**Background**

We sell teaching kits to schools by catalogue. Teachers of pupils aged 8 to 14 ask for a tracked robot that a class can build from metal beams, program, take apart and build again. It should look like a small figure, with a head and arms. We expect to sell 5,000 a year.

**Goals**

- Drive at 0.5 m/s or more on a level floor and climb a 15° ramp.
- Turn on the spot.
- Follow the 20 mm black tape of our lesson sheets, and notice a wall 1 m ahead.
- Cross a cable cover 8 mm high.
- Run for 2 hours of lessons on one charge.
- Let pupils see the electronics at work.
- If knocked on to its side, lie clear of its head, arms and electronics.
- Stand a 10 N push at its highest point, from front or back, while a pupil holds it by the base.

**Constraints**

- It must fit a cupboard compartment 220 mm long, 210 mm wide and 240 mm high, and weigh no more than 1.2 kg.
- It must bolt to the beams that schools already own: M4 screws on an 8 mm grid.
- It runs at 7.4 V from two 18650 cells, which our present charger takes outside the robot.
- Pupils build it with hand tools only, without glue, solder or rivets.
- It is used indoors, on dry floors.
- Cost at our works: €70 or less, cells included.
- We are a small metal and plastics shop with a board assembly bench. Our press takes strip up to 2 mm thick. Two people do all sub-assembly, so most of the kit must leave as loose parts.

The designer's answer:

## What the floor and the pupils ask of it

I size everything for 1.2 kg, or 11.8 N.

- **Ramp:** 11.8 × sin 15° = 3.1 N, plus a tenth of the weight for rolling, makes 4.2 N.
- **Turning on the spot:** with a friction of 1 and 112 mm between the wheels that press the track down, the skidding moment is up to 11.8 × 0.112 / 2 = 0.66 N m. Over tracks 160 mm apart that is 4.1 N each, plus 0.6 N of rolling.
- **Push at the top:** 10 N, 172 mm above the base beam.

## A track that also catches a fall

| Choice | Taken | Rejected, and why |
|---|---|---|
| Track loop | triangle over three wheels, 136 mm high | flat loop over two: cheaper by a wheel a side, but 71 mm high. I estimate the centre of mass at 80 mm, so on its side the robot would roll on to its shoulders |
| Motors | at opposite corners | on one line: 2 × 57.7 mm of motor and two 2 mm brackets need 119 mm, and about 140 with room for the leads. The 114 mm frame would grow and the robot pass 210 mm |
| Track | 26 pinned links | one-piece belt: it cannot be shortened when it stretches |
| Wall sensor | ultrasonic | infrared: its range depends on the wall's colour |
| Frame | pressed channels and flat bars | moulded frame: pupils could not rebuild it |

The heads of the track pins stand 94.6 mm from the middle. Head and arms stay within 57 mm, so a fallen robot rests on its tracks.

## Getting 0.5 m/s out of a small motor

A 58 mm wheel has a 75-tooth pulley between two flanges. Each 18.5 mm link spans exactly seven teeth, so one turn moves 75 / 7 × 18.5 = 198 mm of track. The working radius is 31.5 mm.

The ramp needs 2.1 N × 31.5 mm = 0.07 N m a motor, and turning up to 4.7 N × 31.5 mm = 0.15 N m. A 25 mm brushed gearmotor of 34:1 gives 0.09 N m rated, 0.35 N m stalled and 188 rpm, or 0.62 m/s. Turning thus overloads it. It has no encoder, for the sake of the cost. On dry floors its gearbox needs no seal.

At stall the track pulls 0.35 / 0.0315 = 11 N, on top of about 4 N of setting tension.

- **Drive shaft:** the two runs load the wheel with about 18 N. At the start of the shaft's flat, 21 mm from the wheel's middle, a 4 mm shaft sees about 75 MPa in bending.
- **Idler axle:** with both runs tight, a lower idler takes 27 N at 19.2 mm from the beam. That is 0.52 N m, or 170 MPa in the core of an M4 screw. The clamping stress comes on top, so I specify class 8.8.

The lower idler slides 11.5 mm in a slot. This changes the loop by 18.7 mm, just over one link, so a worn track can run with 25.

## Holding M4 threads in 2 mm strip

Our press stops at 2 mm, which holds under three turns of M4. Behind the channel flanges I put steel strips 4 mm thick with tapped holes. The motor brackets have collars drawn out of their ears, for 3.8 mm of thread.

The base beam, 114 mm long, joins two side beams. Uprights carry the top idlers and the controller. The belly beam hangs under the base on four 16 mm standoffs and carries the line sensor. Its two optical heads are 16 mm apart, so their lenses, 18 mm over all, fit on 20 mm tape.

## A spine that does not hang on its foot

The spine stands on a folded 2 mm tab. Alone, that tab would take 10 × 172 = 1.7 N m, or 110 MPa, over half the yield of the alloy, and the head would sway. A fork on the controller's back therefore holds the spine 66 mm up. It takes 10 × 172 / 66 = 26 N and passes it to the uprights.

The spine leans forward by 5.5°, so the head's sensor, about 200 mm up, looks down by 96 mm in each metre.

## Making 5,000 a year for €70

| Pieces | Material | Process | What it asks of the shape |
|---|---|---|---|
| Base, belly, shoulder beams, spine | aluminium 5052-H32 | stamped, folded, anodised | one 28 × 10 section, 2 mm bend radii, relief at corners |
| Corner, motor, neck brackets | aluminium 5052-H32 | stamped, folded | 2 mm strip |
| Side and short beams | aluminium 6063-T6 | sawn, milled | one 4 × 10 bar |
| Neck block | aluminium 6063-T6 | extruded, sawn, drilled | constant section |
| Nut strips | mild steel S235 | sawn, milled, tapped, zinc plated | bevel clear of the bend |
| Wheel hubs | aluminium 6061-T6 | turned | round |
| Axle bushes | brass C360 | turned | round |
| Wheel halves | acetal | moulded | split at the middle, since flanges trap the pulley |
| Long spacers | PA6 | moulded | draft from the middle |
| Track links | TPU | moulded | side cores for the pin bores |
| Track pins | steel C10C | cold headed, nickel plated | head and shank in two blows |
| Controller base; cover | ABS; clear PC | moulded | draft, even walls |
| Battery tray and lid | ABS | moulded | draft, even walls |
| Battery plate | acrylic, 3 mm | laser cut | flat |
| Four boards | FR4 | etched, populated | 1.6 mm |
| Cell contacts | phosphor bronze | stamped, nickel plated | 0.3 mm strip |

The cost aim decides three things here. One mould makes all 12 wheel halves, one mould makes all 52 links, and the battery plate is cut flat without a tool. Motors, cells, jacks, standoffs and screws are bought.

## Power and leads

Two motors at 0.4 A and about 0.25 A for the electronics draw 1.05 A. Two hours need 2.1 Ah, so I specify cells of 2.5 Ah or more. Both motors stalled would ask for 4.4 A, and the current monitor limits the battery to 4.8 A.

The battery box hangs behind the shoulders, where its lid opens freely. Its lead enters the controller from below. Four-core cords with modular plugs run to head and line sensor, and a pair of wires runs to each motor.

## Building it, and taking it apart

The works populates the boards and fits contacts, inserts and protection module in the battery tray. Whether two people can do so for 5,000 kits a year has still to be timed. Pupils do the rest:

1. Base beam, corner brackets, side beams and motors.
2. Uprights, then the controller with the spine already in its fork.
3. Spine foot, belly beam and line sensor.
4. Hubs and wheels.
5. Shoulders, head, battery box and arms.
6. Tracks, closed with pins pressed in by thumb, then the plugs.

For charging, two captive screws free the battery lid. The rest comes apart with the same hand tools; how often locking screws, lock nuts and track pins can be refitted is to be tested.

## Check against the brief

| Target | Verdict |
|---|---|
| 220 × 210 × 240 mm | met: 194 × 189 × 212, over arm tips and pin heads; 196 long with the rear idler fully out |
| 1.2 kg | about 1.19 kg estimated: motors and cells 0.27, tracks 0.19, wheels with hubs and bushes 0.18, beams, brackets and nut strips 0.20, screws, nuts and standoffs 0.13, cases, boards and leads 0.22; hardly any margin, to be weighed |
| 0.5 m/s | 0.59 calculated at 7.4 V with 1.2 N of drag, 0.50 at 6.4 V; track friction and a low battery to be tested |
| 15° ramp | 0.07 of 0.09 N m; to be tested |
| Turn on the spot | short turns only: up to 0.15 N m is within the 0.35 at stall but over the 0.09 rated, and about 0.9 A may in time trip the 0.75 A fuse; to be tested. Long turning needs a stronger motor and fuse, or studs that grip less |
| Tape; wall at 1 m | to be tested |
| 8 mm cable cover | 11.4 mm under the line sensor clears it, if the motor leads are kept up; the climb is to be tested |
| 2 hours | to be tested with 2.5 Ah cells |
| Visible electronics | met: clear cover |
| Lying on its side | clear by over 35 mm at rest; balance to be tested |
| 10 N at the top | about 26 MPa at the spine's top fold, 38 in the neck bracket and 15 in the controller's back, against yields of 193 (5052-H32) and about 40 (ABS); head board and slip in the joints to be tested |
| M4 on 8 mm grid; present cells | met: 4.2 mm holes 8 mm apart; two loose 18650 cells |
| Hand tools, no glue | met for all that pupils assemble: screws, nuts, plugs, and pins that seat with about 16 N |
| €70 | not costed; parts, tools and labour must be priced before release |

Weak spots, open until the buyer accepts them:

- The drive wheels overhang the motors' own bushes, which will wear first. Their permitted load must be checked against 18 N, 25 mm from the motor's face, or an outer bearing added.
- The tracks have no sprung tensioner and need resetting by hand.
- Without encoders the robot will not run perfectly straight.
- The power switch is the only stop.

design.py (build123d, millimetres) builds the pieces and their assembly, and ends with product, the parts list, where each made piece names the folder of its shop programs. Its other words: bodies: what moves as one, the first standing still; joins: how the copies of a body hold; joints: a tree, each at 0 in the pose drawn; holds_by: the pair that keeps a setting, or hand, or load; couples: gears, screws, belts and cables; rolls: how it runs on the floor; cables: drawn only; order: each copy with the way it comes from, and how far; show: about six seconds of the product at work; along: threaded on before the wire is fixed; yearly: how many are made in a year; spec: the ratings, loads, sizes and flows of such a product; drives: what moves each axis; unit: two parts of one bought reducer or screw. Part 1 of 3:

FILE: design.py
"""Tracked teaching robot of anodised beams. It faces -y, and its right side is -x."""

import math
from functools import cache

from build123d import *


# The building system: M4 screws on an 8 mm grid
GRID = 8
M4, HOLE, BIG_HOLE = 4, 4.2, 8
SHEET, BEND_R = 2, 2
BEND_ZONE = SHEET + BEND_R

# Channel beams
CHANNEL_W, CHANNEL_H = 28, 10
SHOULDER_L, BASE_L, SPINE_L = 100, 114, 132
END_HOLE = 5  # holes of the end flanges, below the web
SLOT_ROW, SLOT_DROP = 7, 6  # where a slot ends on the web and on the flange
CORNER_GAP, RELIEF, FLANGE_R = 0.2, 2, 1
END_W = CHANNEL_W - 2 * (SHEET + CORNER_GAP)
SPINE_END, SPINE_SIDE_GAP = 8.4, 2.5  # the spine's top fits inside the shoulder beam
LEAN = 5.5  # of spine, shoulders and head
PLATE_SCREW_X = 32
STRIP_L, STRIP_W, STRIP_T, STRIP_EDGE, STRIP_BEVEL = 23, 7, 4, 2.9, 1.6  # steel nut strips behind the flanges, bevelled to clear the bend
STANDOFF_AF, STANDOFF_L, STANDOFF_STUD, STANDOFF_TAPPED = 6, 2 * (CHANNEL_H - SHEET), 8, 9  # brass standoffs between the webs of base and belly beam

# Flat beams
FLAT_T, FLAT_W, FLAT_END, FLAT_R, HOLE_CHAMFER = 4, 10, 4, 4, 0.4
SHORT_HOLES, SIDE_HOLES = 13, 19
AXLE_SLOT_W, TAKE_UP = 4.3, (-9.5, 2)  # the lower idler slides from here to there about its hole, which takes up a whole link of track

# Brackets and neck
BRACKET_W, BRACKET_ROW, BRACKET_EDGE, BRACKET_R = 24, 12, 4.5, 2
CORNER_SCREW_X = 40
NECK_W, NECK_T, NECK_H = 24, 8, 16
NECK_SLOT_W, NECK_SLOT_DEPTH, NECK_MOUTH = 3.6, 6, 5
MOTOR_PLATE_W, MOTOR_PLATE_H, MOTOR_FLANGE, MOTOR_EAR_R = 26, 28, 11, 4.5
MOTOR_SLOT_X, MOTOR_SLOT_L, MOTOR_EYE_X, MOTOR_FLANGE_HOLE, MOTOR_SPARE_HOLES = 18, 7.2, 16, 7, 12
COLLAR_H = 1.8  # drawn out of each ear, to lengthen its thread
M3, M3_HOLE, M3_SINK = 3, 3.4, 6.72

# Gearmotor, 25 mm standard face: two M3 holes 17 apart round a 7 mm boss, 4 mm shaft with a flat
GEARBOX_D, GEARBOX_L, CAN_D, MOTOR_L = 25, 19, 24.4, 50
MOTOR_SCREWS, MOTOR_THREAD_L, MOTOR_BOSS_D, MOTOR_BOSS_H, MOTOR_BOSS_HOLE = 17, 5, 7, 2.5, 7.4
SHAFT_D, SHAFT_FLAT = 4, 1.5
SHAFT_L, SHAFT_FLAT_L, SHAFT_CHAMFER = 20, 16, 0.6  # it passes bracket and side beam, and reaches into the wheel
MOTOR_RATIO = 34
MOTOR_RPM = 188
MOTOR_SOCKET = (6.5, 0, -57.7)
STAKE_L, STAKE_W, STAKE_Z, STAKE_TURNS = 9, 3, -31, (-10, -50)  # dents in the can that hold its magnets
REAR_BOSS_D, CAP_TAB_W, CAP_TAB_TURN = 6, 3.5, 75

# Wheels
WHEELBASE = 14 * GRID
MODULE, TEETH, PRESSURE_ANGLE, FLANGE_T, BACKLASH = 1, 56, 25, 3, 0.3
PULLEY_TEETH, LINK_SPAN = 75, 7
PULLEY_D, PULLEY_DEPTH, PULLEY_TIP, PULLEY_FLOOR = 52.4, 1.4, 0.4, 0.9
WHEEL_W, WHEEL_BORE = 13, 8.1
POCKET_DEPTH, RIM_R, RIM_LOBE_R, HUB_R, SPOKE_W, SMALL_HOLE, SMALL_HOLE_R = 2.5, 23.5, 22, 8, 7.5, 2.2, 6.8
PETAL_R, RIM_LOBES = 17, 8
PEG_D, PEG_HOLE, PEG_L, PEG_R, INNER_RIM_R = 3.1, 3, 2.5, 19.5, 23
GATE_ROOM = 0.6  # under each peg, for the vestige of the gate on its end
BUSH_D, BUSH_BORE, BUSH_FLANGE_D, BUSH_FLANGE_T, END_PLAY = 7.9, 4.1, 9.5, 0.5, 0.4
BUSH_L = (WHEEL_W + END_PLAY) / 2
SPACER_D, LONG_SPACER = 8, 12
HUB_FLANGE_D, HUB_FLANGE_T = 25, 4
HUB_BOSS_D, HUB_L, HUB_PILOT_D, HUB_PILOT_L, HUB_BORE, HUB_SET_Z = 11, 12, 7.9, 3, 4.03, -8
HUB_DRILL, HUB_UNREAMED = 3.9, 0.5

# Track
LINKS, LINK_PITCH, LINK_W, LINK_T = 26, 18.5, 26, 5.2
LUG_IN, LUG_OUT, LUG_PLAY, NOTCH = 2.6, 7.7, 0.2, 3.1
LINK_BED, BED_L = 1.6, 12  # where the wheel's flanges roll
PAD_W, PAD_H, PAD_FOOT = 5.6, 4.4, 11.4  # the pad between the flanges, whose ribs stand 1.2 deep in the pulley
RIBS, RIB_PITCH, RIB_H, RIB_TIP, RIB_ROOT = 5, 2.3, 1.2, 0.4, 1.8
HORN_H, HORN_L, HORN_X, HORN_TIP_L, HORN_TIP_W = 6, 7, 2.5, 2.4, 1.6
STUD_D, STUD_H = 5, 0.9
LINK_STUDS = [(3.5, 0), (12.8, 9), (12.8, -9)]
LINK_HOLE_D, LINK_HOLE_X, LINK_HOLE_Y = 3.6, 8.4, 10.3
PIN_D, PIN_HEAD_D, PIN_HEAD_H = 2, 4.4, 1.4
PIN_SLIP, PIN_RUN = 2.05, 2.2  # bores of the three knuckles and of the two
KNURL_D, KNURL_L = 2.3, 4  # only this band under the head grips, in the outer knuckle: a thumb seats it with about 16 N
PIN_PULL = 0.13  # the running bore is set in by its play and a little more: the idler is set to stretch the track 0.8 mm, about 4 N
PIN_BORES = [(0, PIN_SLIP), (LINK_PITCH - PIN_PULL, PIN_RUN)]
FIRST_PIN = {-1: 6.5, 1: 14.5}  # behind the front axle, on the right and the left

# Moulded cases
SHUT_OFF = 3  # degrees of lean on the faces where a mould's cavity shuts on its core
CORNER_R, RIB_ROOT_R = 0.5, 0.25  # inside radii between walls and at the roots of ribs, as parts of the wall

# Controller: x across, y up, z to the front, from the underside of the main board
BOARD_T = 1.6
BOARD_FRONT = 29  # of the middle of the robot
MAIN_W, MAIN_H, MAIN_R, MAIN_HOLE = 105, 73, 4.5, 2.6
CASE_SCREWS = [(x, y) for x in (-49.3, 49.3) for y in (-30, 30)]
CASE_W, CASE_H, CASE_R, CASE_WALL, SEAM_Z = 110, 78, 7, 1.8, -2.4
SKIRT_Z, WAIST_Z, PLATEAU_Z = 14.6, 17.6, 20.6
LIP_PLAY, WINDOW_PLAY = 0.25, 0.3
LINING_W, LINING_H = 107.8, 74.6  # where the leaning inner faces of the cover would meet its seam
BRICK_STUD_D, BRICK_STUD_H, BRICK_STUDS_Y = 4.8, 1.8, 7  # building-brick studs at 8 mm pitch
VENTS, VENT_PITCH, VENT_W, VENT_X, VENT_Y, VENT_Z = 12, 3.4, 1.6, 47, -2.2, 9
FLUTES, FLUTE_PITCH, FLUTE_X, FLUTE_W, FLUTE_SLANT, FLUTE_DEPTH = 5, 14, 2, 7, 4.5, 0.6
TRAY_W, TRAY_H, TRAY_WALL, TRAY_BACK_Z, TRAY_PART_Z, TRAY_DRAFT = 108.4, 76.4, 2.2, -13.4, -7, 0.6
LOBE_Y, EAR_T, TAB_L, TAB_OUT, TAB_T = 46, 2, 32, 2.7, 3
EAR_BOSS_D, EAR_BOSS_H = 7, 3  # they reach to the uprights
LUG_T, LUG_ROOT, LUG_TIP, LUG_GAP, CROSS_RIB_T, CROSS_RIB_H = 2.5, 26, 10, 0.05, 1.5, 7  # a fork on the controller's back stays the spine at half its height
PILOT_D, PILOT_L, TAPPING_HOLE, BOSS_D, POST_D, WELL_D = 1.8, 7, 2.5, 4.8, 7, 4.8  # for 2.2 mm tapping screws
JACK_W, JACK_L, JACK_H, JACK_Y = 10, 13.5, 16, 34
JACK_XS = [22.3 - 12.3 * k for k in range(4)]
JACK_PEG_PITCH, JACK_PEG_Y, JACK_PEG_L, SIDE_PEG_HOLE, TOP_PEG_HOLE = 7.5, 4, 3, 2.3, 3.2  # the two board pegs of a 4P4C jack
PLUG_W, PLUG_T, PLUG_L, PLUG_DEPTH, PLUG_Z = 7.65, 6.6, 13, 11, 6.5  # 4P4C modular plug
USB_X, USB_W, USB_L, USB_H = -28.7, 12, 16.5, 11  # USB type B
TERMINAL_W, TERMINAL_L, TERMINAL_H, TERMINAL_Y, TERMINAL_PITCH = 16.6, 9.2, 7.3, -32.7, 3.81  # MC 1,5/4-G-3,81, with closed ends
TERMINAL_XS = [28.4 - 16.65 * k for k in range(5)]
DC_X, DC_Y, DC_Z, DC_L, BARREL_D = 41.7, -35.8, 6.5, 14.4, 5.5  # 5.5 x 2.1 barrel jack, PJ-102AH
SWITCH_X, SWITCH_Y, SWITCH_Z, SWITCH_SLOT_W, SWITCH_TRAVEL, KNOB_T = 37, 35.5, 6, 8, 3, 3.5
# Plated holes for the thick legs of the USB socket's shell, the barrel jack and the switch
USB_PINS_Y, DC_TIP_Y, SWITCH_LEGS_Y = JACK_Y - 15, DC_Y + 13.7, SWITCH_Y - 3.5
SWITCH_LEGS, SWITCH_HOLE = [(SWITCH_X + k * 4.7, SWITCH_LEGS_Y) for k in (1, 0, -1)], 1.8
LEG_HOLES = [
    *[(USB_X + x, USB_PINS_Y + 4.71, 2.33) for x in (-6.02, 6.02)],
    *[(DC_X + x, DC_TIP_Y - y, 1.6) for x, y in ((0, 0), (0, 6), (4.7, 3))],
    *[(x, y, SWITCH_HOLE) for x, y in SWITCH_LEGS],
]
PORT_X, PORT_YS, PORT_L, PORT_H = 52, (10, -5), 14, 5
PIN_PITCH, SOCKET_H, LOW_SOCKET_H, PIN_BODY_H = 2.54, 8.5, 5, 2.5
PIN_W, MOUTH_W, MOUTH_H, PLUG_GRIP = 1, 6.8, 5.3, 0.04  # sockets of strips and terminals, and how tight their plugs sit
LONG_STRIPS = [(-24, 6.5), (13, 6.5)]
SHORT_STRIPS = [(-43, -16.5), (-32.5, -16.5), (-27, -16.5), (-16.5, -16.5), (-11, -16.5), (-0.5, -16.5)]
CROSS_STRIP, RADIO_AT, BUTTON_AT, BUTTON_HOLE, BUTTON_H = (25.5, 17.5), (-34, 6), (-42, 24.5), 4.5, 15
CPU_W, CPU_H, CPU_AT, CPU_ROW, CPU_PINS = 32, 26, (-5.5, 5), 11, 12

# Head and line sensor
HEAD_W, HEAD_H, HEAD_R, HEAD_Z = 100, 24, 3, 28
CHIN_W, CHIN_ROOT_W, CHIN_Z = 22, 34, 8
EYE_X, EYE_D, EYE_L, EYE_MOUTH = 20, 16, 12, 13
MESH_PITCH, MESH_WIRE = 1, 0.2
EYE_LAMPS, EYE_LAMP_R, EYE_LAMP_ROOM, EYE_WINDOW_D = 3, 4.8, 1.2, 2.6  # lamps stand under each can and shine through its base
TOP_JACK_W, TOP_JACK_T, TOP_JACK_H, HEAD_JACK_Z = 11, 12, 13, HEAD_Z - JACK_PEG_Y
LINE_W, LINE_FRONT, LINE_R, OPTIC_Y, OPTIC_W, OPTIC_H = 27, -28, 3, -23, 6, 7.5
LINE_BACK, LINE_JACK_Y = 30, 22.5

# Battery box: x across, y up, z to the back, from its face on the plate
PLATE_W, PLATE_H, PLATE_T, PLATE_R, PLATE_TOP = 92, 53, 3, 3, -1.5
PLATE_ROW_X, PLATE_PIN_X, PLATE_PIN_D, PLATE_SPARE_X = 40, 34, 3, 29.5
BOX_W, BOX_H, BOX_T, BOX_WALL, BOX_Z, BOX_SCREW_X = 100, 51, 29, 1.8, -27.5, 24
BOX_SEAM, BOX_CHAMFER, BOX_VENT_D, BOX_DRAFT = 14, 8, 2.5, 0.75
CELL_D, CELL_L, CELL_BUTTON_D, CELL_BUTTON_H, CELL_Y, CELL_Z = 18.4, 65, 6.6, 1.2, 10, 16.5  # two 18650 cells
CRADLE_X, CRADLE_T, CRADLE_PLAY, LID_SCREW_X, LID_PLAY, LID_POST_Z = 17, 1.2, 0.25, 42.5, 0.25, 7
INSERT_D, INSERT_L, INSERT_POST_D = 4, 4, 8  # brass inserts for the lid's screws
LID_POST_D, LID_WELL_D, LID_SCREW_L, LID_SCREW_LIFT, KEEPER_D, KEEPER_BORE, KEEPER_T = 8.8, 6, 10, 4.5, 5.5, 2.94, 0.5  # each screw stays in the lid on a washer
GATE_LAND_W, GATE_LAND_H = 7, 1.5  # a flat on the lid's lower edge, where its gate is cut off clear of the tray
LID_SEAT_Z = LID_POST_Z + LID_SCREW_LIFT + BOX_WALL
STOP_Y, STOP_T, STOP_H, STOP_TAIL_H = 4.5, 1.45, 13.5, 7  # two fins beside each leaf take a cell's knocks
MINUS_STOP = CELL_L / 2 + 0.5  # the far leaf still presses when the cell lies against it
PLUS_STOP = CELL_L / 2 - CELL_BUTTON_H + 0.1  # only the button passes, so a reversed cell makes no contact
SIGN_X, SIGN_L, SIGN_W, SIGN_H = 25, 6, 1.2, 0.4  # plus and minus on the floor
CONTACT_T, CONTACT_W, CONTACT_R, CONTACT_X, CONTACT_Z, CONTACT_RISE = 0.3, 7, 1.2, 40, 7.8, 10.5
CONTACT_PRESS = 0.8  # how far a cell bends each leaf back, about 2 N
LEAD_D, LEAD_X, GROMMET_NECK, GROMMET_D = 3.5, 40, 5.5, 8
LEAD_Z = BOX_SEAM - GROMMET_NECK / 2

# Places that follow from the sizes
SIDE_X = BASE_L / 2
BEAM_OUT_X = SIDE_X + FLAT_T
WHEEL_X = BEAM_OUT_X + LONG_SPACER + BUSH_FLANGE_T + BUSH_L
RISE = END_HOLE + BRACKET_ROW + 6 * GRID
TRACK_R = LINK_PITCH / 2 / math.sin(math.pi * LINK_SPAN / PULLEY_TEETH)
HUB_DEPTH = SIDE_X - SHEET + SHAFT_L - (WHEEL_X - WHEEL_W / 2 - HUB_L)  # the floor of the hub's bore stops on the shaft's end


def axles(side, setting):
    """Front, rear and top axle of a side, with its lower idler set so far out along its slot."""
    return [(-WHEELBASE / 2 - setting * (side > 0), 0), (WHEELBASE / 2 + setting * (side < 0), 0), (0, RISE)]


def on_loop(s, centres):
    """The point at length s along the track's pin line, from under the front axle toward the rear."""
    while True:
        for a, b, c in zip(centres, centres[1:] + centres[:1], centres[2:] + centres[:2]):
            heading, run = math.atan2(b[1] - a[1], b[0] - a[0]), math.dist(a, b)
            wrap = (math.atan2(c[1] - b[1], c[0] - b[0]) - heading) % math.tau
            if s <= run + wrap * TRACK_R:
                along, turn = min(s, run), heading + max(s - run, 0) / TRACK_R
                return (a[0] + along * math.cos(heading) + TRACK_R * math.sin(turn), a[1] + along * math.sin(heading) - TRACK_R * math.cos(turn))
            s -= run + wrap * TRACK_R


def root(f, low, high):
    """Where f rises through zero."""
    for _ in range(40):
        mid = (low + high) / 2
        low, high = (mid, high) if f(mid) < 0 else (low, mid)
    return low


def pin_line(side, setting):
    """The pins, one pitch apart, and one more where the loop closes."""
    s, centres = FIRST_PIN[side], axles(side, setting)
    pins = [on_loop(s, centres)]
    for _ in range(LINKS):
        s = root(lambda t: math.dist(on_loop(t, centres), pins[-1]) - LINK_PITCH, s, s + 1.5 * LINK_PITCH)
        pins.append(on_loop(s, centres))
    return pins


IDLER_SETTING = {side: root(lambda t: pin_line(side, t)[0][0] - pin_line(side, t)[-1][0], -TAKE_UP[1], TAKE_UP[1]) for side in FIRST_PIN}
AXLES = {side: axles(side, setting) for side, setting in IDLER_SETTING.items()}
TRACK_PINS = {side: pin_line(side, setting) for side, setting in IDLER_SETTING.items()}
AXLE_Z = TRACK_R + LINK_T / 2 + STUD_H
BASE_TOP = AXLE_Z + END_HOLE
BELLY_Z = BASE_TOP - 2 * CHANNEL_H
CASE_Z = AXLE_Z + 52.5
CASE_EAR_ZS = [AXLE_Z + RISE - k * GRID for k in (3, 1)]
EAR_HOLES = [(z - CASE_Z, BOARD_T - BOARD_FRONT) for z in CASE_EAR_ZS]
STAY_Y = GRID - END_HOLE - SPINE_L / 2 * math.sin(math.radians(LEAN)) + SLOT_DROP * math.cos(math.radians(LEAN))
STAY_Z = BASE_TOP + SPINE_L / 2 * math.cos(math.radians(LEAN)) + SLOT_DROP * math.sin(math.radians(LEAN))
LUG_HOLE, LUG_X = (STAY_Z - CASE_Z, BOARD_T - BOARD_FRONT - STAY_Y), CHANNEL_W / 2 + LUG_GAP
UP = (Align.CENTER, Align.CENTER, Align.MIN)
DOWN = (Align.CENTER, Align.CENTER, Align.MAX)


def level(z):
    return Plane.XY.offset(z)


def sheet_section(points, thickness, radius, plane):
    """The section of bent sheet whose middle runs through the points."""
    with BuildSketch(plane) as section:
        with BuildLine():
            FilletPolyline(*points, radius=radius + thickness / 2)
        trace(line_width=thickness)
    return section.sketch


def tiers(rows, inset=0):
    """A ruled body through rounded rectangles (z, half width, y0, y1, radius); inset gives the room inside a wall."""
    with BuildPart(mode=Mode.PRIVATE) as body:
        for k, (z, half, y0, y1, r) in enumerate(rows):
            with BuildSketch(level(z - (inset if k == len(rows) - 1 else inset * 0.4 * bool(k)))):
                with Locations((0, (y0 + y1) / 2)):
                    shrink = inset * (0.4 if k == len(rows) - 1 and len(rows) > 2 else 1)
                    RectangleRounded(2 * (half - shrink), y1 - y0 - 2 * shrink, max(r - shrink, 0.5))
        loft(ruled=True)
    return body.part


def rib(length, thickness, height, draft, wall):
    """A moulded rib along x that stands on a wall at z = 0, with a radius at each side of its root."""
    root, tip, foot = thickness / 2, thickness / 2 - height * math.tan(math.radians(draft)), thickness / 2 + wall / 2
    right = [(tip, height), (root, 0), (foot, 0), (foot, -wall / 4)]
    with BuildPart(mode=Mode.PRIVATE) as body:
        with BuildSketch(Plane.YZ) as section:
            Polygon(*[(-y, z) for y, z in right], *reversed(right), align=None)
            fillet(section.vertices().group_by(Axis.Y)[1].sort_by(Axis.X)[1:3], RIB_ROOT_R * wall)
        extrude(amount=length / 2, both=True)
    return body.part


# ---------------------------------------------------------------- frame

def grid_row(count, pitch=GRID):
    return [(k - (count - 1) / 2) * pitch for k in range(count)]


CHANNELS = {  # length, slots, bend of the -x end, length of the end flanges, how far the side flanges stop short
    "shoulder": (SHOULDER_L, grid_row(6, 2 * GRID), 90, (CHANNEL_H, CHANNEL_H), CORNER_GAP),
    "base": (BASE_L, grid_row(6, 2 * GRID), 90, (CHANNEL_H, CHANNEL_H), CORNER_GAP),
    "belly": (SHOULDER_L, [x for x in grid_row(6, 2 * GRID) if abs(x) > GRID], 90, (CHANNEL_H, CHANNEL_H), CORNER_GAP),
    "spine": (SPINE_L, grid_row(8, 2 * GRID), 90 - LEAN, (CHANNEL_H, SPINE_END), SPINE_SIDE_GAP),
}


def channel_big_holes(kind):
    return grid_row(7 if kind == "spine" else 5, 2 * GRID)


def channel_ends(kind):
    """Each end flange: the side it is on, its bend, its length, and a plane on its outer face at the holes."""
    length, _, first_bend, flanges, _ = CHANNELS[kind]
    for side, bend, flange in zip((-1, 1), (first_bend, 90), flanges):
        c, s = math.cos(math.radians(bend)), math.sin(math.radians(bend))
        yield side, bend, flange, Plane((side * (length / 2 + END_HOLE * c), 0, -END_HOLE * s), (0, 1, 0), (side * s, 0, c))


def channel(kind):
    """A pressed channel along x with closed ends, its web's outer face at z = 0."""
    length, slots, _, _, side_gap = CHANNELS[kind]
    mid_y, mid_z = (CHANNEL_W - SHEET) / 2, -SHEET / 2
    with BuildPart() as beam:
        extrude(sheet_section([(-mid_y, -CHANNEL_H), (-mid_y, mid_z), (mid_y, mid_z), (mid_y, -CHANNEL_H)], SHEET, BEND_R, Plane.YZ), length / 2 - side_gap, both=True)
        fillet(beam.edges().filter_by(Axis.Y).group_by(Axis.Z)[0], FLANGE_R)
        with Locations(*[(side * length / 2, 0, 0) for side in (-1, 1)]):
            Box(2 * (BEND_ZONE + RELIEF), CHANNEL_W, BEND_ZONE, align=DOWN, mode=Mode.SUBTRACT)
        for side, bend, flange, face in channel_ends(kind):
            root_x, corner_x = length / 2 - BEND_ZONE - RELIEF, length / 2 - SHEET / 2 * math.tan(math.radians(bend / 2))
            run = flange - (length / 2 - corner_x)
            tip = (side * (corner_x + run * math.cos(math.radians(bend))), mid_z - run * math.sin(math.radians(bend)))
            extrude(sheet_section([(side * root_x, mid_z), (side * corner_x, mid_z), tip], SHEET, BEND_R, Plane.XZ), END_W / 2, both=True)
            with Locations(*[(side * root_x, y * CHANNEL_W / 2, 0) for y in (-1, 1)]):
                Box(RELIEF, 2 * BEND_ZONE, BEND_ZONE, align=(Align.MIN if side > 0 else Align.MAX, Align.CENTER, Align.MAX), mode=Mode.SUBTRACT)
            with Locations(face), GridLocations(2 * GRID, 0, 2, 1):
                Cylinder(HOLE / 2, 2 * SHEET + 1, mode=Mode.SUBTRACT)
        with BuildSketch():
            with Locations(*[(x, 0) for x in channel_big_holes(kind)]):
                Circle(BIG_HOLE / 2)
            with Locations(*[(x, y * CHANNEL_W / 2) for x in slots for y in (-1, 1)]):
                SlotCenterToCenter(CHANNEL_W - 2 * SLOT_ROW, HOLE, rotation=90)
            if kind == "belly":
                with GridLocations(2 * GRID, 2 * GRID, 2, 2):
                    Circle(HOLE / 2)
        extrude(amount=-BEND_ZONE, mode=Mode.SUBTRACT)
        with BuildSketch(Plane.XZ.offset(mid_y), Plane.XZ.offset(-mid_y)):
            with Locations(*[(x, -(SLOT_DROP + BEND_ZONE) / 2) for x in slots]):
                SlotCenterToCenter(SLOT_DROP - BEND_ZONE, HOLE, rotation=90)
            if kind == "belly":
                with Locations(*[(x, -SLOT_DROP) for x in (-GRID, GRID)]):
                    Circle(HOLE / 2)
            if kind == "spine":  # for the stay screw
                with Locations((0, -SLOT_DROP)):
                    Circle(HOLE / 2)
        extrude(amount=SHEET, both=True, mode=Mode.SUBTRACT)
        if kind == "shoulder":
            with Locations(Plane.XZ.offset(-mid_y)), Locations(*[(x, -SLOT_DROP) for x in (-PLATE_SCREW_X, PLATE_SCREW_X)]):
                Cylinder(HOLE / 2, SHEET + 1, mode=Mode.SUBTRACT)
    return beam.part


def make_shoulder_beam():
    return channel("shoulder")


def make_base_beam():
    return channel("base")


def make_belly_beam():
    return channel("belly")


def make_spine():
    return channel("spine")


def make_nut_strip():
    """It lies on a flange at z = 0, its three tapped holes along x and its bevel toward the web at +y."""
    with BuildPart() as strip:
        with Locations((0, STRIP_EDGE)):
            Box(STRIP_L, STRIP_W, STRIP_T, align=(Align.CENTER, Align.MAX, Align.MIN))
        chamfer(strip.edges().filter_by(Axis.X).group_by(Axis.Y)[-1].sort_by(Axis.Z)[0], STRIP_BEVEL)
        with GridLocations(GRID, 0, 3, 1):
            Cylinder(M4 / 2, STRIP_T, align=UP, mode=Mode.SUBTRACT)
    return strip.part


def flat_length(holes):
    return (holes - 1) * GRID + 2 * FLAT_END


def flat_beam(holes):
    """A bar along x with a row of chamfered holes, from z = 0 up."""
    with BuildPart() as beam:
        with BuildSketch():
            RectangleRounded(flat_length(holes), FLAT_W, FLAT_R)
            with GridLocations(GRID, 0, holes, 1):
                Circle(HOLE / 2, mode=Mode.SUBTRACT)
        extrude(amount=FLAT_T)
        chamfer(beam.edges().filter_by(GeomType.CIRCLE).filter_by(lambda e: e.is_closed), HOLE_CHAMFER)
    return beam.part


def make_short_beam():
    return flat_beam(SHORT_HOLES)


def make_side_beam():
    with BuildPart() as beam:
        add(flat_beam(SIDE_HOLES))
        with BuildSketch():  # a bore for the motor's boss and a slot for the idler's axle
            with Locations((-WHEELBASE / 2, 0)):
                Circle(MOTOR_BOSS_HOLE / 2)
            with Locations((WHEELBASE / 2 + sum(TAKE_UP) / 2, 0)):
                SlotCenterToCenter(TAKE_UP[1] - TAKE_UP[0], AXLE_SLOT_W)
        extrude(amount=FLAT_T, mode=Mode.SUBTRACT)
    return beam.part


BRACKETS = {  # holes (from the outer corner, across) in the foot and in the leg
    "neck": ([(2 * SLOT_ROW - NECK_T / 2, y) for y in (-GRID, GRID)], [(BRACKET_ROW, y) for y in (-GRID, GRID)]),
    "corner": ([(SIDE_X - CORNER_SCREW_X, y) for y in (-SLOT_ROW, SLOT_ROW)], [(BRACKET_ROW + k * GRID, 0) for k in (0, 1)]),
}


def bracket_lengths(kind):
    return [max(at for at, _ in holes) + BRACKET_EDGE for holes in BRACKETS[kind]]


def bracket(kind):
    """An angle with its outer corner on the y axis, its foot along x and its leg along z."""
    (foot_holes, leg_holes), (foot, leg) = BRACKETS[kind], bracket_lengths(kind)
    with BuildPart() as angle:
        extrude(sheet_section([(foot, SHEET / 2), (SHEET / 2, SHEET / 2), (SHEET / 2, leg)], SHEET, BEND_R, Plane.XZ), BRACKET_W / 2, both=True)
        fillet(angle.edges().filter_by(Axis.Z).group_by(Axis.X)[-1] + angle.edges().filter_by(Axis.X).group_by(Axis.Z)[-1], BRACKET_R)
        with Locations(*foot_holes):
            Cylinder(HOLE / 2, SHEET, align=UP, mode=Mode.SUBTRACT)
        with Locations(Plane.YZ), Locations(*[(y, z) for z, y in leg_holes]):
            Cylinder(HOLE / 2, SHEET, align=UP, mode=Mode.SUBTRACT)
    return angle.part


def make_neck_bracket():
    return bracket("neck")


def make_corner_bracket():
    return bracket("corner")


def make_motor_bracket():
    """The motor's face lies on z = 0; x is up, and the flange turns toward the wheel."""
    straight = MOTOR_PLATE_H - BEND_ZONE
    with BuildPart() as plate:
        with BuildSketch() as outline:
            Circle(MOTOR_PLATE_W / 2)
            Rectangle(straight, MOTOR_PLATE_W, align=(Align.MIN, Align.CENTER))
            SlotCenterToCenter(4 * GRID, 2 * MOTOR_EAR_R, rotation=90)
            fillet(outline.vertices().filter_by(lambda v: abs(abs(v.X) - MOTOR_EAR_R) < 0.01 and abs(v.Y) < 2 * GRID - 1), SHEET / 2)
            Circle(MOTOR_BOSS_HOLE / 2, mode=Mode.SUBTRACT)
            with Locations((MOTOR_SLOT_X, -GRID), (MOTOR_SLOT_X, GRID)):
                SlotOverall(MOTOR_SLOT_L, HOLE, mode=Mode.SUBTRACT)
            with Locations((MOTOR_EYE_X, 0)):
                Circle(M3_HOLE / 2, mode=Mode.SUBTRACT)
            with GridLocations(MOTOR_SPARE_HOLES, MOTOR_SPARE_HOLES, 2, 2):
                Circle(M3_HOLE / 2, mode=Mode.SUBTRACT)
        extrude(amount=SHEET)
        with GridLocations(0, 4 * GRID, 1, 2):
            Cylinder((M4 + SHEET) / 2, COLLAR_H, align=DOWN)
            Hole(M4 / 2)
        corner = MOTOR_PLATE_H - SHEET / 2
        extrude(sheet_section([(straight - 1, SHEET / 2), (corner, SHEET / 2), (corner, MOTOR_FLANGE)], SHEET, BEND_R, Plane.XZ), MOTOR_PLATE_W / 2, both=True)
        fillet(plate.edges().filter_by(Axis.X).group_by(Axis.Z)[-1], BRACKET_R)
        with Locations(Plane.YZ.offset(corner)), Locations(*[(y, MOTOR_FLANGE_HOLE) for y in grid_row(3)]):
            Cylinder(HOLE / 2, SHEET, mode=Mode.SUBTRACT)
        with Locations(level(SHEET)), GridLocations(MOTOR_SCREWS, 0, 2, 1):
            CounterSinkHole(M3_HOLE / 2, M3_SINK / 2, SHEET, 90)
    return plate.part


def neck_outline():
    """The extruded section: a bar with a screw slot in its front."""
    half, front, slot, mouth, edge = NECK_W / 2, -NECK_T / 2, NECK_SLOT_W / 2, NECK_MOUTH / 2, 0.4
    right = [(slot, front + NECK_SLOT_DEPTH), (slot, front + mouth - slot), (mouth, front), (half - edge, front), (half, front + edge), (half, -front - edge), (half - edge, -front)]
    return right + [(-x, y) for x, y in reversed(right)]


NECK_HOLES = [(x, z) for x in (-GRID, GRID) for z in (BRACKET_ROW - GRID, BRACKET_ROW)]
NECK_THREAD_L = 9.5
M4_CORE = 3.3


def make_neck_block():
    with BuildPart() as block:
        with BuildSketch():
            Polygon(*neck_outline(), align=None)
            with GridLocations(2 * GRID, 0, 2, 1):
                Circle(M4_CORE / 2, mode=Mode.SUBTRACT)
        extrude(amount=NECK_H)
        with GridLocations(2 * GRID, 0, 2, 1):
            Cylinder(M4 / 2, NECK_THREAD_L, align=UP, mode=Mode.SUBTRACT)
        with Locations(Plane.XZ), Locations(*NECK_HOLES):
            Cylinder(HOLE / 2, NECK_T, mode=Mode.SUBTRACT)
    return block.part


# ---------------------------------------------------------------- wheels and tracks

def polar(radius, degrees):
    return (radius * math.cos(math.radians(degrees)), radius * math.sin(math.radians(degrees)))


def gear_outline():
    """Involute teeth, nearly pointed, one of them on the x axis."""
    pitch_r, pressure = MODULE * TEETH / 2, math.radians(PRESSURE_ANGLE)
    involute = lambda a: math.tan(a) - a
    half = lambda r: math.degrees((math.pi * MODULE - 2 * BACKLASH) / (4 * pitch_r) + involute(pressure) - involute(math.acos(pitch_r * math.cos(pressure) / r)))
    radii = (pitch_r - 1.25 * MODULE, pitch_r, pitch_r + MODULE)
    with BuildSketch(mode=Mode.PRIVATE) as gear:
        with BuildLine():
            for at in (360 * k / TEETH for k in range(TEETH)):
                rise, fall = ([polar(r, at + way * half(r)) for r in radii] for way in (-1, 1))
                ThreePointArc(*rise)
                Line(rise[-1], fall[-1])
                ThreePointArc(*reversed(fall))
                Line(fall[0], polar(radii[0], at + 360 / TEETH - half(radii[0])))
        make_face()
    return gear.sketch


def pulley_outline():
    """Straight-sided teeth, with a groove on the x axis."""
    step, tip, floor = 360 / PULLEY_TEETH, PULLEY_D / 2, PULLEY_D / 2 - PULLEY_DEPTH
    land, groove = math.degrees(PULLEY_TIP / 2 / tip), math.degrees(PULLEY_FLOOR / 2 / floor)
    tooth = [(floor, groove), (tip, step / 2 - land), (tip, step / 2 + land), (floor, step - groove)]
    with BuildSketch(mode=Mode.PRIVATE) as pulley:
        Polygon(*[polar(r, step * k + turn) for k in range(PULLEY_TEETH) for r, turn in tooth], align=None)
    return pulley.sketch


WHEEL_HOLES = [polar(r, 90 * k) for k in range(4) for r in (GRID, 2 * GRID)] + [(x, y) for x in (-GRID, GRID) for y in (-GRID, GRID)]
# Both pegs stand on one side, so the halves close one way only, with the teeth of their pulleys in line
PEGS = [polar(PEG_R, a) for a in (45, 135)]
PEG_HOLES = [(x, -y) for x, y in PEGS]


def wheel_pockets(inner):
    """What is cored out of a face: all between the rim, the hub, four spokes, four petals and the bosses."""
    with BuildSketch(mode=Mode.PRIVATE) as pockets:
        Circle(INNER_RIM_R if inner else RIM_R)
        Circle(HUB_R, mode=Mode.SUBTRACT)
        for turn in (0, 90):
            SlotCenterToCenter(4 * GRID, SPOKE_W, rotation=turn, mode=Mode.SUBTRACT)
        for turn in (45, 135):
            SlotCenterToCenter(2 * (GRID * math.sqrt(2) if inner else PETAL_R), SPOKE_W, rotation=turn, mode=Mode.SUBTRACT)
        if inner:
            with PolarLocations(RIM_R, 4, 45):
                SlotCenterToCenter(2 * (RIM_R - PEG_R), 2 * PEG_HOLE, mode=Mode.SUBTRACT)
        else:
            with PolarLocations(RIM_LOBE_R + 4, RIM_LOBES, 180 / RIM_LOBES):
                Circle(4, mode=Mode.SUBTRACT)
        fillet(pockets.vertices().filter_by(lambda v: math.hypot(v.X, v.Y) < 1.5 * GRID and min(abs(v.X), abs(v.Y)) < SPOKE_W / 2 + 0.01), 0.8)
    return pockets.sketch


def make_wheel_half():
    """The wheel's middle plane is z = 0. Two halves go back to back, the pegs of each in the other's holes."""
    half = WHEEL_W / 2
    with BuildPart() as wheel:
        extrude(pulley_outline(), half - FLANGE_T)
        extrude(level(half - FLANGE_T) * gear_outline(), FLANGE_T)
        extrude(level(half) * wheel_pockets(False), -POCKET_DEPTH, mode=Mode.SUBTRACT)
        extrude(wheel_pockets(True), POCKET_DEPTH, mode=Mode.SUBTRACT)
        with BuildSketch():
            Circle(WHEEL_BORE / 2)
            with Locations(*WHEEL_HOLES):
                Circle(HOLE / 2)
            with PolarLocations(SMALL_HOLE_R, 4, 45):
                Circle(SMALL_HOLE / 2)
        extrude(amount=half, mode=Mode.SUBTRACT)
        with Locations(*PEGS):
            Cylinder(PEG_D / 2, PEG_L, align=DOWN)
        chamfer(wheel.edges().group_by(Axis.Z)[0], 0.4)
        with Locations(*PEG_HOLES):
            Cylinder(PEG_HOLE / 2, PEG_L + GATE_ROOM, align=UP, mode=Mode.SUBTRACT)
    return wheel.part


BUSH_CHAMFER, HUB_CHAMFER = 0.3, 0.4


def make_axle_bush():
    """It stands on the wheel's middle plane, its flange outside."""
    with BuildPart() as bush:
        Cylinder(BUSH_D / 2, BUSH_L, align=UP)
        chamfer(bush.edges().sort_by(Axis.Z)[0], BUSH_CHAMFER)
        with Locations(level(BUSH_L)):
            Cylinder(BUSH_FLANGE_D / 2, BUSH_FLANGE_T, align=UP)
        Hole(BUSH_BORE / 2)
    return bush.part


def make_wheel_hub():
    """The wheel lies on z = 0; the set screw comes from +y."""
    with BuildPart() as hub:
        Cylinder(HUB_FLANGE_D / 2, HUB_FLANGE_T, align=DOWN)
        Cylinder(HUB_BOSS_D / 2, HUB_L, align=DOWN)
        Cylinder(HUB_PILOT_D / 2, HUB_PILOT_L, align=UP)
        rims = hub.edges().filter_by(GeomType.CIRCLE).sort_by(Axis.Z)
        chamfer([rims[0], rims[-1]], HUB_CHAMFER)
        with Locations(level(-HUB_L)):
            Cylinder(HUB_DRILL / 2, HUB_DEPTH, align=UP, mode=Mode.SUBTRACT)
            Cylinder(HUB_BORE / 2, HUB_DEPTH - HUB_UNREAMED, align=UP, mode=Mode.SUBTRACT)
            Cone(HUB_BORE / 2 + HUB_CHAMFER, HUB_BORE / 2, HUB_CHAMFER, align=UP, mode=Mode.SUBTRACT)
        with GridLocations(2 * GRID, 0, 2, 1):
            Cylinder(M4 / 2, HUB_FLANGE_T, align=DOWN, mode=Mode.SUBTRACT)
        with Locations(Plane((0, 0, HUB_SET_Z), z_dir=(0, 1, 0))):
            Cylinder(M3 / 2, HUB_BOSS_D, align=UP, mode=Mode.SUBTRACT)
    return hub.part


def make_long_spacer():
    """A sleeve from z = 0 up, with draft from its middle."""
    middle = LONG_SPACER / 2
    lean = middle * math.tan(math.radians(0.6))
    with BuildPart() as sleeve:
        with BuildSketch(Plane.XZ):
            Polygon((HOLE / 2 + lean, 0), (SPACER_D / 2 - lean, 0), (SPACER_D / 2, middle), (SPACER_D / 2 - lean, LONG_SPACER), (HOLE / 2 + lean, LONG_SPACER), (HOLE / 2, middle), align=None)
        revolve(axis=Axis.Z)
    return sleeve.part


def drive_pad():
    """The ribbed block in the middle of a link."""
    rib = [(-RIB_ROOT / 2, PAD_H), (-RIB_TIP / 2, PAD_H + RIB_H), (RIB_TIP / 2, PAD_H + RIB_H), (RIB_ROOT / 2, PAD_H)]
    outline = [(-PAD_FOOT / 2, LINK_BED), *[(at + x, z) for at in grid_row(RIBS, RIB_PITCH) for x, z in rib], (PAD_FOOT / 2, LINK_BED)]
    with BuildPart(mode=Mode.PRIVATE) as pad:
        with BuildSketch(Plane.XZ):
            Polygon(*[(LINK_PITCH / 2 + x, z) for x, z in outline], align=None)
        extrude(amount=PAD_W, both=True)
        with BuildSketch(level(LINK_BED)):
            Rectangle(2 * LINK_PITCH, PAD_W)
        extrude(amount=PAD_H + RIB_H, taper=2, mode=Mode.INTERSECT)
    return pad.part


def make_track_link():
    """The pins lie along y, at x = 0 in three knuckles and one pitch on in two; z points to the wheels."""
    half, r = LINK_W / 2, LINK_T / 2
    with BuildPart() as link:
        with BuildSketch(Plane.XZ):
            with Locations((LINK_PITCH / 2, 0)):
                SlotCenterToCenter(LINK_PITCH, LINK_T)
        extrude(amount=half, both=True)
        with BuildSketch(Plane.XZ):
            Polygon((0.5, r), ((LINK_PITCH - BED_L) / 2, LINK_BED), ((LINK_PITCH + BED_L) / 2, LINK_BED), (LINK_PITCH - 0.5, r), align=None)
        extrude(amount=LUG_OUT, both=True, mode=Mode.SUBTRACT)
        add(drive_pad())
        with BuildSketch():
            for side in (-1, 1):
                with Locations((0, side * (LUG_IN + LUG_OUT) / 2)):
                    Rectangle(2 * NOTCH, LUG_OUT - LUG_IN)
                with Locations((LINK_PITCH, side * half)):
                    Rectangle(2 * NOTCH, 2 * (half - LUG_OUT + LUG_PLAY))
                with Locations((LINK_HOLE_X, side * LINK_HOLE_Y)):
                    Circle(LINK_HOLE_D / 2)
            with Locations((LINK_PITCH, 0)):
                Rectangle(2 * NOTCH, 2 * (LUG_IN + LUG_PLAY))
        extrude(amount=r, both=True, mode=Mode.SUBTRACT)
        for side in (-1, 1):
            for z, x, length, inside, outside in ((LINK_BED, HORN_X, HORN_L, LUG_OUT, half - 0.5), (r + HORN_H, HORN_X - 0.5, HORN_TIP_L, LUG_OUT + 0.3, LUG_OUT + 0.3 + HORN_TIP_W)):
                with BuildSketch(level(z)), Locations((x, side * (inside + outside) / 2)):
                    Rectangle(length, outside - inside)
            loft()
        for x, y in LINK_STUDS:
            with BuildSketch(Plane.XZ.offset(-y)), Locations((x, -r)):
                with BuildLine():
                    Polyline((x + STUD_D / 2, -r), (x, -r), (x, -r - STUD_H), (x + STUD_D / 8, -r - STUD_H))
                    TangentArc((x + STUD_D / 8, -r - STUD_H), (x + STUD_D / 2, -r), tangent=(1, 0))
                make_face()
            revolve(axis=Axis((x, y, 0), (0, 0, 1)))
        for x, bore in PIN_BORES:
            with Locations(Plane.XZ), Locations((x, 0)):
                Cylinder(bore / 2, LINK_W, mode=Mode.SUBTRACT)
    return link.part


def pin_profile():
    """Radius and height round the pin, whose head bears on z = 0."""
    r, head = PIN_D / 2, PIN_HEAD_D / 2
    crown = [(head * math.cos(a), 0.4 + (PIN_HEAD_H - 0.4) * math.sin(a)) for a in map(math.radians, (0, 20, 40, 60, 75))]
    return [(0, -LINK_W), (r - 0.3, -LINK_W), (r, 0.5 - LINK_W), (r, -KNURL_L - 0.4), (KNURL_D / 2, -KNURL_L), (KNURL_D / 2, 0), (head, 0), *crown, (0, PIN_HEAD_H)]


def make_track_pin():
    profile = pin_profile()
    with BuildPart() as pin:
        with BuildSketch(Plane.XZ):
            with BuildLine():
                Polyline(profile[-1], *profile[:8])
                Spline(*profile[7:], tangents=((0, 1), (-1, 0)))
            make_face()
        revolve(axis=Axis.Z)
    return pin.part


# ---------------------------------------------------------------- controller case

COVER_TIERS = [
    [(SEAM_Z, CASE_W / 2, -CASE_H / 2, CASE_H / 2, CASE_R), (SKIRT_Z - 2, CASE_W / 2 - 0.25, 0.25 - CASE_H / 2, CASE_H / 2 - 0.25, CASE_R - 0.25), (SKIRT_Z, CASE_W / 2 - 2.2, 2.2 - CASE_H / 2, CASE_H / 2 - 2.2, CASE_R - 2.2)],
    [(SEAM_Z, CASE_W / 2 + 0.3, -26, 21, 1.5), (SKIRT_Z - 1, CASE_W / 2 + 0.05, -25.7, 20.7, 1.5), (WAIST_Z, CASE_W / 2 - 5, -22.7, 19.5, 1.5)],
    [(SKIRT_Z - 3, 42.2, -13.7, 36.5, 10), (WAIST_Z - 1, 42, -13.5, 30, 9.8), (PLATEAU_Z, 37, -8.5, 21.5, 5)],
]
WINDOW_SILL = BOARD_T - WINDOW_PLAY


def cover_body(inset=0):
    with BuildPart(mode=Mode.PRIVATE) as body:
        for rows in COVER_TIERS:
            add(tiers(rows, inset))
    return body.part


def cover_room():
    """The inside. Its walls lean in behind the windows and the vents, where cavity and core shut on each other."""
    with BuildPart(mode=Mode.PRIVATE) as room:
        with BuildSketch(level(SEAM_Z)):
            Rectangle(LINING_W, LINING_H)
        extrude(amount=PLATEAU_Z - SEAM_Z, taper=SHUT_OFF)
        add(cover_body(CASE_WALL), mode=Mode.INTERSECT)
    return room.part


def cover_side_holes():
    """The openings that side cores form, by the way they draw: barrel plug and pin ports."""
    with BuildPart(mode=Mode.PRIVATE) as barrel, Locations(Plane((DC_X, CASE_WALL + 1 - CASE_H / 2, BOARD_T + DC_Z), z_dir=(0, -1, 0))):
        Cylinder(BARREL_D / 2 + 0.45, 30, align=UP)
    with BuildPart(mode=Mode.PRIVATE) as ports, Locations((CASE_W / 2 - CASE_WALL - 0.6, sum(PORT_YS) / 2, WINDOW_SILL)):
        Box(30, PORT_YS[0] - PORT_YS[1] + PORT_L + 2 * WINDOW_PLAY, PORT_H + 2 * WINDOW_PLAY, align=(Align.MIN, Align.CENTER, Align.MIN))
    return {"-Y": barrel.part, "+X": ports.part}


def switch_notch():
    """The switch's knob comes up through it as the cover goes on."""
    top = BOARD_T + SWITCH_Z + KNOB_T / 2 + 0.4
    with BuildPart(mode=Mode.PRIVATE) as notch:
        with BuildSketch(level(top)), Locations((SWITCH_X, CASE_H / 2)):
            Rectangle(SWITCH_SLOT_W, 4 * CASE_WALL)
        extrude(amount=SEAM_Z - top, taper=-SHUT_OFF)
    return notch.part

def make_controller_cover():
    with BuildPart() as cover:
        add(cover_body())
        with BuildSketch(level(SEAM_Z)), Locations((0, CASE_H / 2)):  # the tab that it is lifted by
            RectangleRounded(TAB_L, 2 * TAB_OUT, 1)
        extrude(amount=TAB_T, taper=2)
        add(cover_room(), mode=Mode.SUBTRACT)
        with BuildSketch(level(WINDOW_SILL)):  # windows for the jacks, the USB socket and the terminals
            with Locations(*[(x, JACK_Y - JACK_L - WINDOW_PLAY) for x in JACK_XS]):
                Rectangle(JACK_W + 2 * WINDOW_PLAY, 25, align=(Align.CENTER, Align.MIN))
            with Locations((USB_X, JACK_Y - USB_L / 2)):
                Rectangle(USB_W + 2 * WINDOW_PLAY, 20, align=(Align.CENTER, Align.MIN))
            with Locations((sum(TERMINAL_XS) / len(TERMINAL_XS), TERMINAL_Y + TERMINAL_L - 1)):
                Rectangle(TERMINAL_XS[0] - TERMINAL_XS[-1] + TERMINAL_W + 1.5 * WINDOW_PLAY, 20, align=(Align.CENTER, Align.MAX))
        extrude(amount=PLATEAU_Z, taper=-0.6, mode=Mode.SUBTRACT)
        with Locations((*BUTTON_AT, VENT_Z)):
            Cylinder(BUTTON_HOLE / 2, PLATEAU_Z, align=UP, mode=Mode.SUBTRACT)
        with BuildSketch(level(VENT_Z)):
            with Locations((-VENT_X - 6, VENT_Y), (VENT_X + 6, VENT_Y)), GridLocations(0, VENT_PITCH, 1, VENTS):
                Rectangle(12, VENT_W)
        extrude(amount=PLATEAU_Z - VENT_Z, taper=-0.6, mode=Mode.SUBTRACT)
        with BuildSketch(level(WAIST_Z - FLUTE_DEPTH)):
            for x in grid_row(FLUTES, FLUTE_PITCH):
                x += FLUTE_X - FLUTE_W / 2
                Polygon((x - FLUTE_SLANT, -24), (x - FLUTE_SLANT + FLUTE_W, -24), (x + FLUTE_W, -13.5), (x, -13.5), align=None)
        extrude(amount=FLUTE_DEPTH, mode=Mode.SUBTRACT)
        with Locations((0, BRICK_STUDS_Y, PLATEAU_Z)), GridLocations(GRID, GRID, 4, 2):
            Cylinder(BRICK_STUD_D / 2, BRICK_STUD_H, align=UP)
            Cylinder(BRICK_STUD_D / 2 - 1.1, BRICK_STUD_H, align=UP, mode=Mode.SUBTRACT)
        with Locations(*[(x, y, BOARD_T) for x, y in CASE_SCREWS]):
            Cone(BOSS_D / 2 - 0.15, BOSS_D / 2, SKIRT_Z - BOARD_T - 1, align=UP)
            Cone(PILOT_D / 2, PILOT_D / 2 - 0.08, PILOT_L, align=UP, mode=Mode.SUBTRACT)
        add([switch_notch(), *cover_side_holes().values()], mode=Mode.SUBTRACT)
    return cover.part


def tray_half(z):
    """Half the tray's width at a height: it has draft both ways from its parting."""
    return TRAY_W / 2 - abs(z - TRAY_PART_Z) * math.tan(math.radians(TRAY_DRAFT))


def tray_row(z, inset=0):
    inset += TRAY_W / 2 - tray_half(z)
    return (z, TRAY_W / 2 - inset, inset - TRAY_H / 2, TRAY_H / 2 - inset, CASE_R - 0.8 - inset)


def tray_room():
    with BuildPart(mode=Mode.PRIVATE) as room:
        add(tiers([tray_row(TRAY_BACK_Z + TRAY_WALL, TRAY_WALL + 0.2), tray_row(0, TRAY_WALL - 0.1)]))
        fillet(room.edges().group_by(Axis.Z)[0], CORNER_R * TRAY_WALL)
    return room.part


def corner_lobe():
    """A bumper on a corner of the tray, its front sloping to the cover, cored from behind."""
    edge, foot = TRAY_W / 2, TRAY_H / 2 - 1
    with BuildPart(mode=Mode.PRIVATE) as lobe:
        for z, inset, top in ((TRAY_BACK_Z, 0.3, LOBE_Y - 0.2), (TRAY_PART_Z, 0.1, LOBE_Y), (SEAM_Z - 0.4, 2.6, LOBE_Y - 5)):
            with BuildSketch(level(z)) as outline:
                Polygon((27 + inset, foot), (edge - 8, foot - 6), (edge - inset, foot - 6), (edge - inset, top), (34 + inset, top), align=None)
                fillet(outline.vertices().group_by(Axis.Y)[-1].sort_by(Axis.X)[-1], 7.5)
                fillet(outline.vertices().group_by(Axis.Y)[-1].sort_by(Axis.X)[0], 3)
        loft(ruled=True)
        with BuildSketch(level(TRAY_BACK_Z)), Locations((41.5, (TRAY_H / 2 + LOBE_Y - CASE_WALL) / 2)):
            SlotOverall(15, LOBE_Y - CASE_WALL - TRAY_H / 2 - 0.4)
        extrude(amount=TRAY_PART_Z - TRAY_BACK_Z - 0.4, taper=1, mode=Mode.SUBTRACT)
    return lobe.part


def tray_ear():
    """The tongue that reaches back to an upright."""
    (low, hole_z), (high, _) = EAR_HOLES
    tip_z, root_z = hole_z - 5, TRAY_BACK_Z + 1
    inner = lambda z: 2 * tray_half(hole_z) - EAR_T - tray_half(z)
    with BuildPart(mode=Mode.PRIVATE) as ear:
        with BuildSketch(Plane.XZ):
            Polygon((inner(tip_z), tip_z), (tray_half(tip_z), tip_z), (tray_half(root_z), root_z), (inner(root_z), root_z), align=None)
        extrude(amount=TRAY_H / 2, both=True)
        with BuildSketch(Plane.YZ) as outline:
            Polygon((low - 10, root_z), (low - 5, hole_z + 6), (low - 4.5, tip_z), (high + 3.8, tip_z), (high + 4.1, hole_z + 4.5), (high + 10, hole_z + 8.5), (high + 16, root_z), align=None)
            fillet(outline.vertices().group_by(Axis.Y)[0], 3)
        extrude(amount=TRAY_W, mode=Mode.INTERSECT)
        with Locations(Plane.YZ.offset(SIDE_X)), Locations(*EAR_HOLES):
            Cylinder(EAR_BOSS_D / 2, EAR_BOSS_H + EAR_T / 2, align=DOWN)
    return ear.part


def tray_lug():
    """One cheek of the fork that lies on the spine's flanges."""
    y, hole_z = LUG_HOLE
    tip_z, root_z = hole_z - LUG_TIP / 2, TRAY_BACK_Z + 1
    swell = lambda z: (z - hole_z) * math.tan(math.radians(TRAY_DRAFT))
    with BuildPart(mode=Mode.PRIVATE) as lug:
        with BuildSketch(Plane.XZ):
            Polygon((LUG_X - swell(tip_z), tip_z), (LUG_X + LUG_T + swell(tip_z), tip_z), (LUG_X + LUG_T + swell(root_z), root_z), (LUG_X - swell(root_z), root_z), align=None)
        extrude(amount=TRAY_H / 2, both=True)
        with BuildSketch(Plane.YZ) as outline:
            Polygon((y - LUG_ROOT / 2, root_z), (y - LUG_TIP / 2, tip_z), (y + LUG_TIP / 2, tip_z), (y + LUG_ROOT / 2, root_z), align=None)
            fillet(outline.vertices().group_by(Axis.Y)[0], 4)
        extrude(amount=TRAY_W, mode=Mode.INTERSECT)
        chamfer(lug.faces().sort_by(Axis.X)[0].edges().sort_by(Axis.Z)[:-1], 0.6)
    return lug.part


def make_controller_base():
    with BuildPart() as base:
        add(tiers([tray_row(TRAY_BACK_Z), tray_row(TRAY_PART_Z), tray_row(SEAM_Z)]))
        lobe, ear, lug = corner_lobe(), tray_ear(), tray_lug()
        lobes = [lobe, lobe.mirror(Plane.YZ)]
        add(lobes + [one.mirror(Plane.XZ) for one in lobes] + [ear, ear.mirror(Plane.YZ), lug, lug.mirror(Plane.YZ)])
        back = base.edges().filter_by_position(Axis.Z, TRAY_BACK_Z - 0.01, TRAY_BACK_Z + 0.01).filter_by(Axis.Y)
        fillet(back.filter_by_position(Axis.X, EAR_T / 2 - TRAY_W / 2, TRAY_W / 2 - EAR_T / 2).filter_by(lambda e: e.length > LUG_TIP), CORNER_R * TRAY_WALL)  # roots of ears and fork
        with BuildSketch(level(SEAM_Z)):  # the lip that locates the cover
            RectangleRounded(CASE_W - 2 * (CASE_WALL + LIP_PLAY), CASE_H - 2 * (CASE_WALL + LIP_PLAY), CASE_R - CASE_WALL - LIP_PLAY)
        extrude(amount=1.6)
        add(tray_room(), mode=Mode.SUBTRACT)
        floor = TRAY_BACK_Z + TRAY_WALL
        with Locations(*[(x, y, floor) for x, y in CASE_SCREWS]):
            Cone(POST_D / 2 + 0.3, POST_D / 2, -floor, align=UP)
            Cylinder(TAPPING_HOLE / 2, -floor, align=UP, mode=Mode.SUBTRACT)
        with Locations(*[(x, y, TRAY_BACK_Z) for x, y in CASE_SCREWS]):
            Cone(WELL_D / 2 + 0.15, WELL_D / 2, -TRAY_BACK_Z - 2, align=UP, mode=Mode.SUBTRACT)
        with Locations(level(floor)), GridLocations(6 * GRID, 8 * GRID, 2, 2):  # props under the sockets
            Cone(1.6, 1.2, -floor, align=UP)
        with Locations((0, LUG_HOLE[0], floor)):  # it carries the fork's load to the side walls
            add(rib(TRAY_W - TRAY_WALL, CROSS_RIB_T, CROSS_RIB_H, 1, TRAY_WALL))
        with Locations(Plane.YZ), Locations(*EAR_HOLES, LUG_HOLE):
            Cylinder(HOLE / 2, 2 * SIDE_X, mode=Mode.SUBTRACT)
    return base.part


# ---------------------------------------------------------------- boards

def make_main_board():
    with BuildPart() as board:
        with BuildSketch():
            RectangleRounded(MAIN_W, MAIN_H, MAIN_R)
            with Locations(*CASE_SCREWS):
                Circle(MAIN_HOLE / 2, mode=Mode.SUBTRACT)
            with Locations(*[(x, JACK_Y - JACK_PEG_Y) for x in JACK_XS]), GridLocations(JACK_PEG_PITCH, 0, 2, 1):
                Circle(SIDE_PEG_HOLE / 2, mode=Mode.SUBTRACT)
            for x, y, d in LEG_HOLES:
                with Locations((x, y)):
                    Circle(d / 2, mode=Mode.SUBTRACT)
        extrude(amount=BOARD_T)
    return board.part


def make_processor_board():
    with BuildPart() as board:
        with BuildSketch():
            RectangleRounded(CPU_W, CPU_H, 1)
        extrude(amount=BOARD_T)
    return board.part


HEAD_HOLES = [(x, BRACKET_ROW, HOLE) for x in grid_row(3)] + [(x, HEAD_JACK_Z + JACK_PEG_Y, TOP_PEG_HOLE) for x in grid_row(2, JACK_PEG_PITCH)]


def make_head_board():
    """y is the height over the shoulders; the eyes and their lamps are on the underside, and the other parts behind, on top."""
    top, bottom = HEAD_Z + HEAD_H / 2, HEAD_Z - HEAD_H / 2
    right = [(CHIN_W / 2, CHIN_Z), (CHIN_ROOT_W / 2, bottom), (HEAD_W / 2, bottom), (HEAD_W / 2, top)]
    with BuildPart() as board:
        with BuildSketch() as outline:
            Polygon(*right, *[(-x, y) for x, y in reversed(right)], align=None)
            fillet(outline.vertices(), HEAD_R)
            for x, y, d in HEAD_HOLES:
                with Locations((x, y)):
                    Circle(d / 2, mode=Mode.SUBTRACT)
        extrude(amount=BOARD_T)
    return board.part


def make_line_board():
    with BuildPart() as board:
        with BuildSketch():
            with Locations((0, (LINE_FRONT + LINE_BACK) / 2)):
                RectangleRounded(LINE_W, LINE_BACK - LINE_FRONT, LINE_R)
            with GridLocations(2 * GRID, 2 * GRID, 2, 2):
                Circle(HOLE / 2, mode=Mode.SUBTRACT)
            with Locations((0, LINE_JACK_Y + JACK_PEG_Y)), GridLocations(JACK_PEG_PITCH, 0, 2, 1):
                Circle(TOP_PEG_HOLE / 2, mode=Mode.SUBTRACT)
        extrude(amount=BOARD_T)
    return board.part


# ---------------------------------------------------------------- battery box

PLATE_SCREW_Y = -SLOT_DROP - BOX_Z
PLATE_Y = PLATE_TOP - PLATE_H / 2 - BOX_Z
PLATE_HOLES = [
    *[(side * PLATE_ROW_X, y, HOLE) for side in (-1, 1) for y in grid_row(5)],
    *[(side * x, y, d) for side in (-1, 1) for x, y, d in ((BOX_SCREW_X, 0, HOLE), (PLATE_SPARE_X, 0, HOLE), (PLATE_SCREW_X, PLATE_SCREW_Y, HOLE), (PLATE_PIN_X - 1, GRID - 1, PLATE_PIN_D))],
]


def make_battery_plate():
    with BuildPart() as plate:
        with BuildSketch():
            with Locations((0, PLATE_Y)):
                RectangleRounded(PLATE_W, PLATE_H, PLATE_R)
            for x, y, d in PLATE_HOLES:
                with Locations((x, y)):
                    Circle(d / 2, mode=Mode.SUBTRACT)
        extrude(amount=PLATE_T)
    return plate.part


def box_section(inset=0):
    """The box seen from its end: y up and z back, with draft both ways from the lid's seam."""
    half, slope = BOX_H / 2 - inset, math.tan(math.radians(BOX_DRAFT))
    upper = [(half - (BOX_SEAM - inset) * slope, inset), (half, BOX_SEAM), (half - BOX_CHAMFER + inset / 2, BOX_T - inset)]
    with BuildSketch(Plane.YZ, mode=Mode.PRIVATE) as section:
        Polygon(*upper, *[(-y, z) for y, z in reversed(upper)], align=None)
    return section.sketch


def box_plan(half_length, opening):
    """A block that limits a length: it narrows both ways from the seam, or opens toward the back."""
    slope = math.tan(math.radians(BOX_DRAFT))
    right = [(half_length - BOX_SEAM * slope, -1), (half_length, BOX_SEAM), (half_length + (BOX_T - BOX_SEAM) * slope * (1 if opening else -1), BOX_T + 1)]
    with BuildPart(mode=Mode.PRIVATE) as block:
        with BuildSketch(Plane.XZ):
            Polygon(*right, *[(-x, z) for x, z in reversed(right)], align=None)
        extrude(amount=BOX_H, both=True)
    return block.part


def box_room():
    """The well under the seam with its corners rounded, and the gap between the end walls above it."""
    plan = box_plan(BOX_W / 2 - BOX_WALL, True)
    with BuildPart(mode=Mode.PRIVATE) as room:
        extrude(box_section(BOX_WALL), BOX_W, both=True)
        add(plan, mode=Mode.INTERSECT)
        split(bisect_by=level(BOX_SEAM), keep=Keep.BOTTOM)
        fillet(room.edges() - room.edges().group_by(Axis.Z)[-1], CORNER_R * BOX_WALL)
        with Locations(level(BOX_SEAM)):
            gap = Box(BOX_W, BOX_H + 2, BOX_T, align=UP, mode=Mode.PRIVATE)
        add(gap & plan)
    return room.part


def cell_cradles(z0, z1):
    """Four ribs, hollowed to the cells."""
    with BuildPart(mode=Mode.PRIVATE) as ribs:
        with BuildSketch(level(z0)), GridLocations(2 * CRADLE_X, 2 * CELL_Y, 2, 2):
            Rectangle(CRADLE_T + 0.3, 11)
        extrude(amount=z1 - z0, taper=0.6)
        with Locations(Plane.YZ), Locations((-CELL_Y, CELL_Z), (CELL_Y, CELL_Z)):
            Cylinder(CELL_D / 2 + CRADLE_PLAY, BOX_W, mode=Mode.SUBTRACT)
    return ribs.part
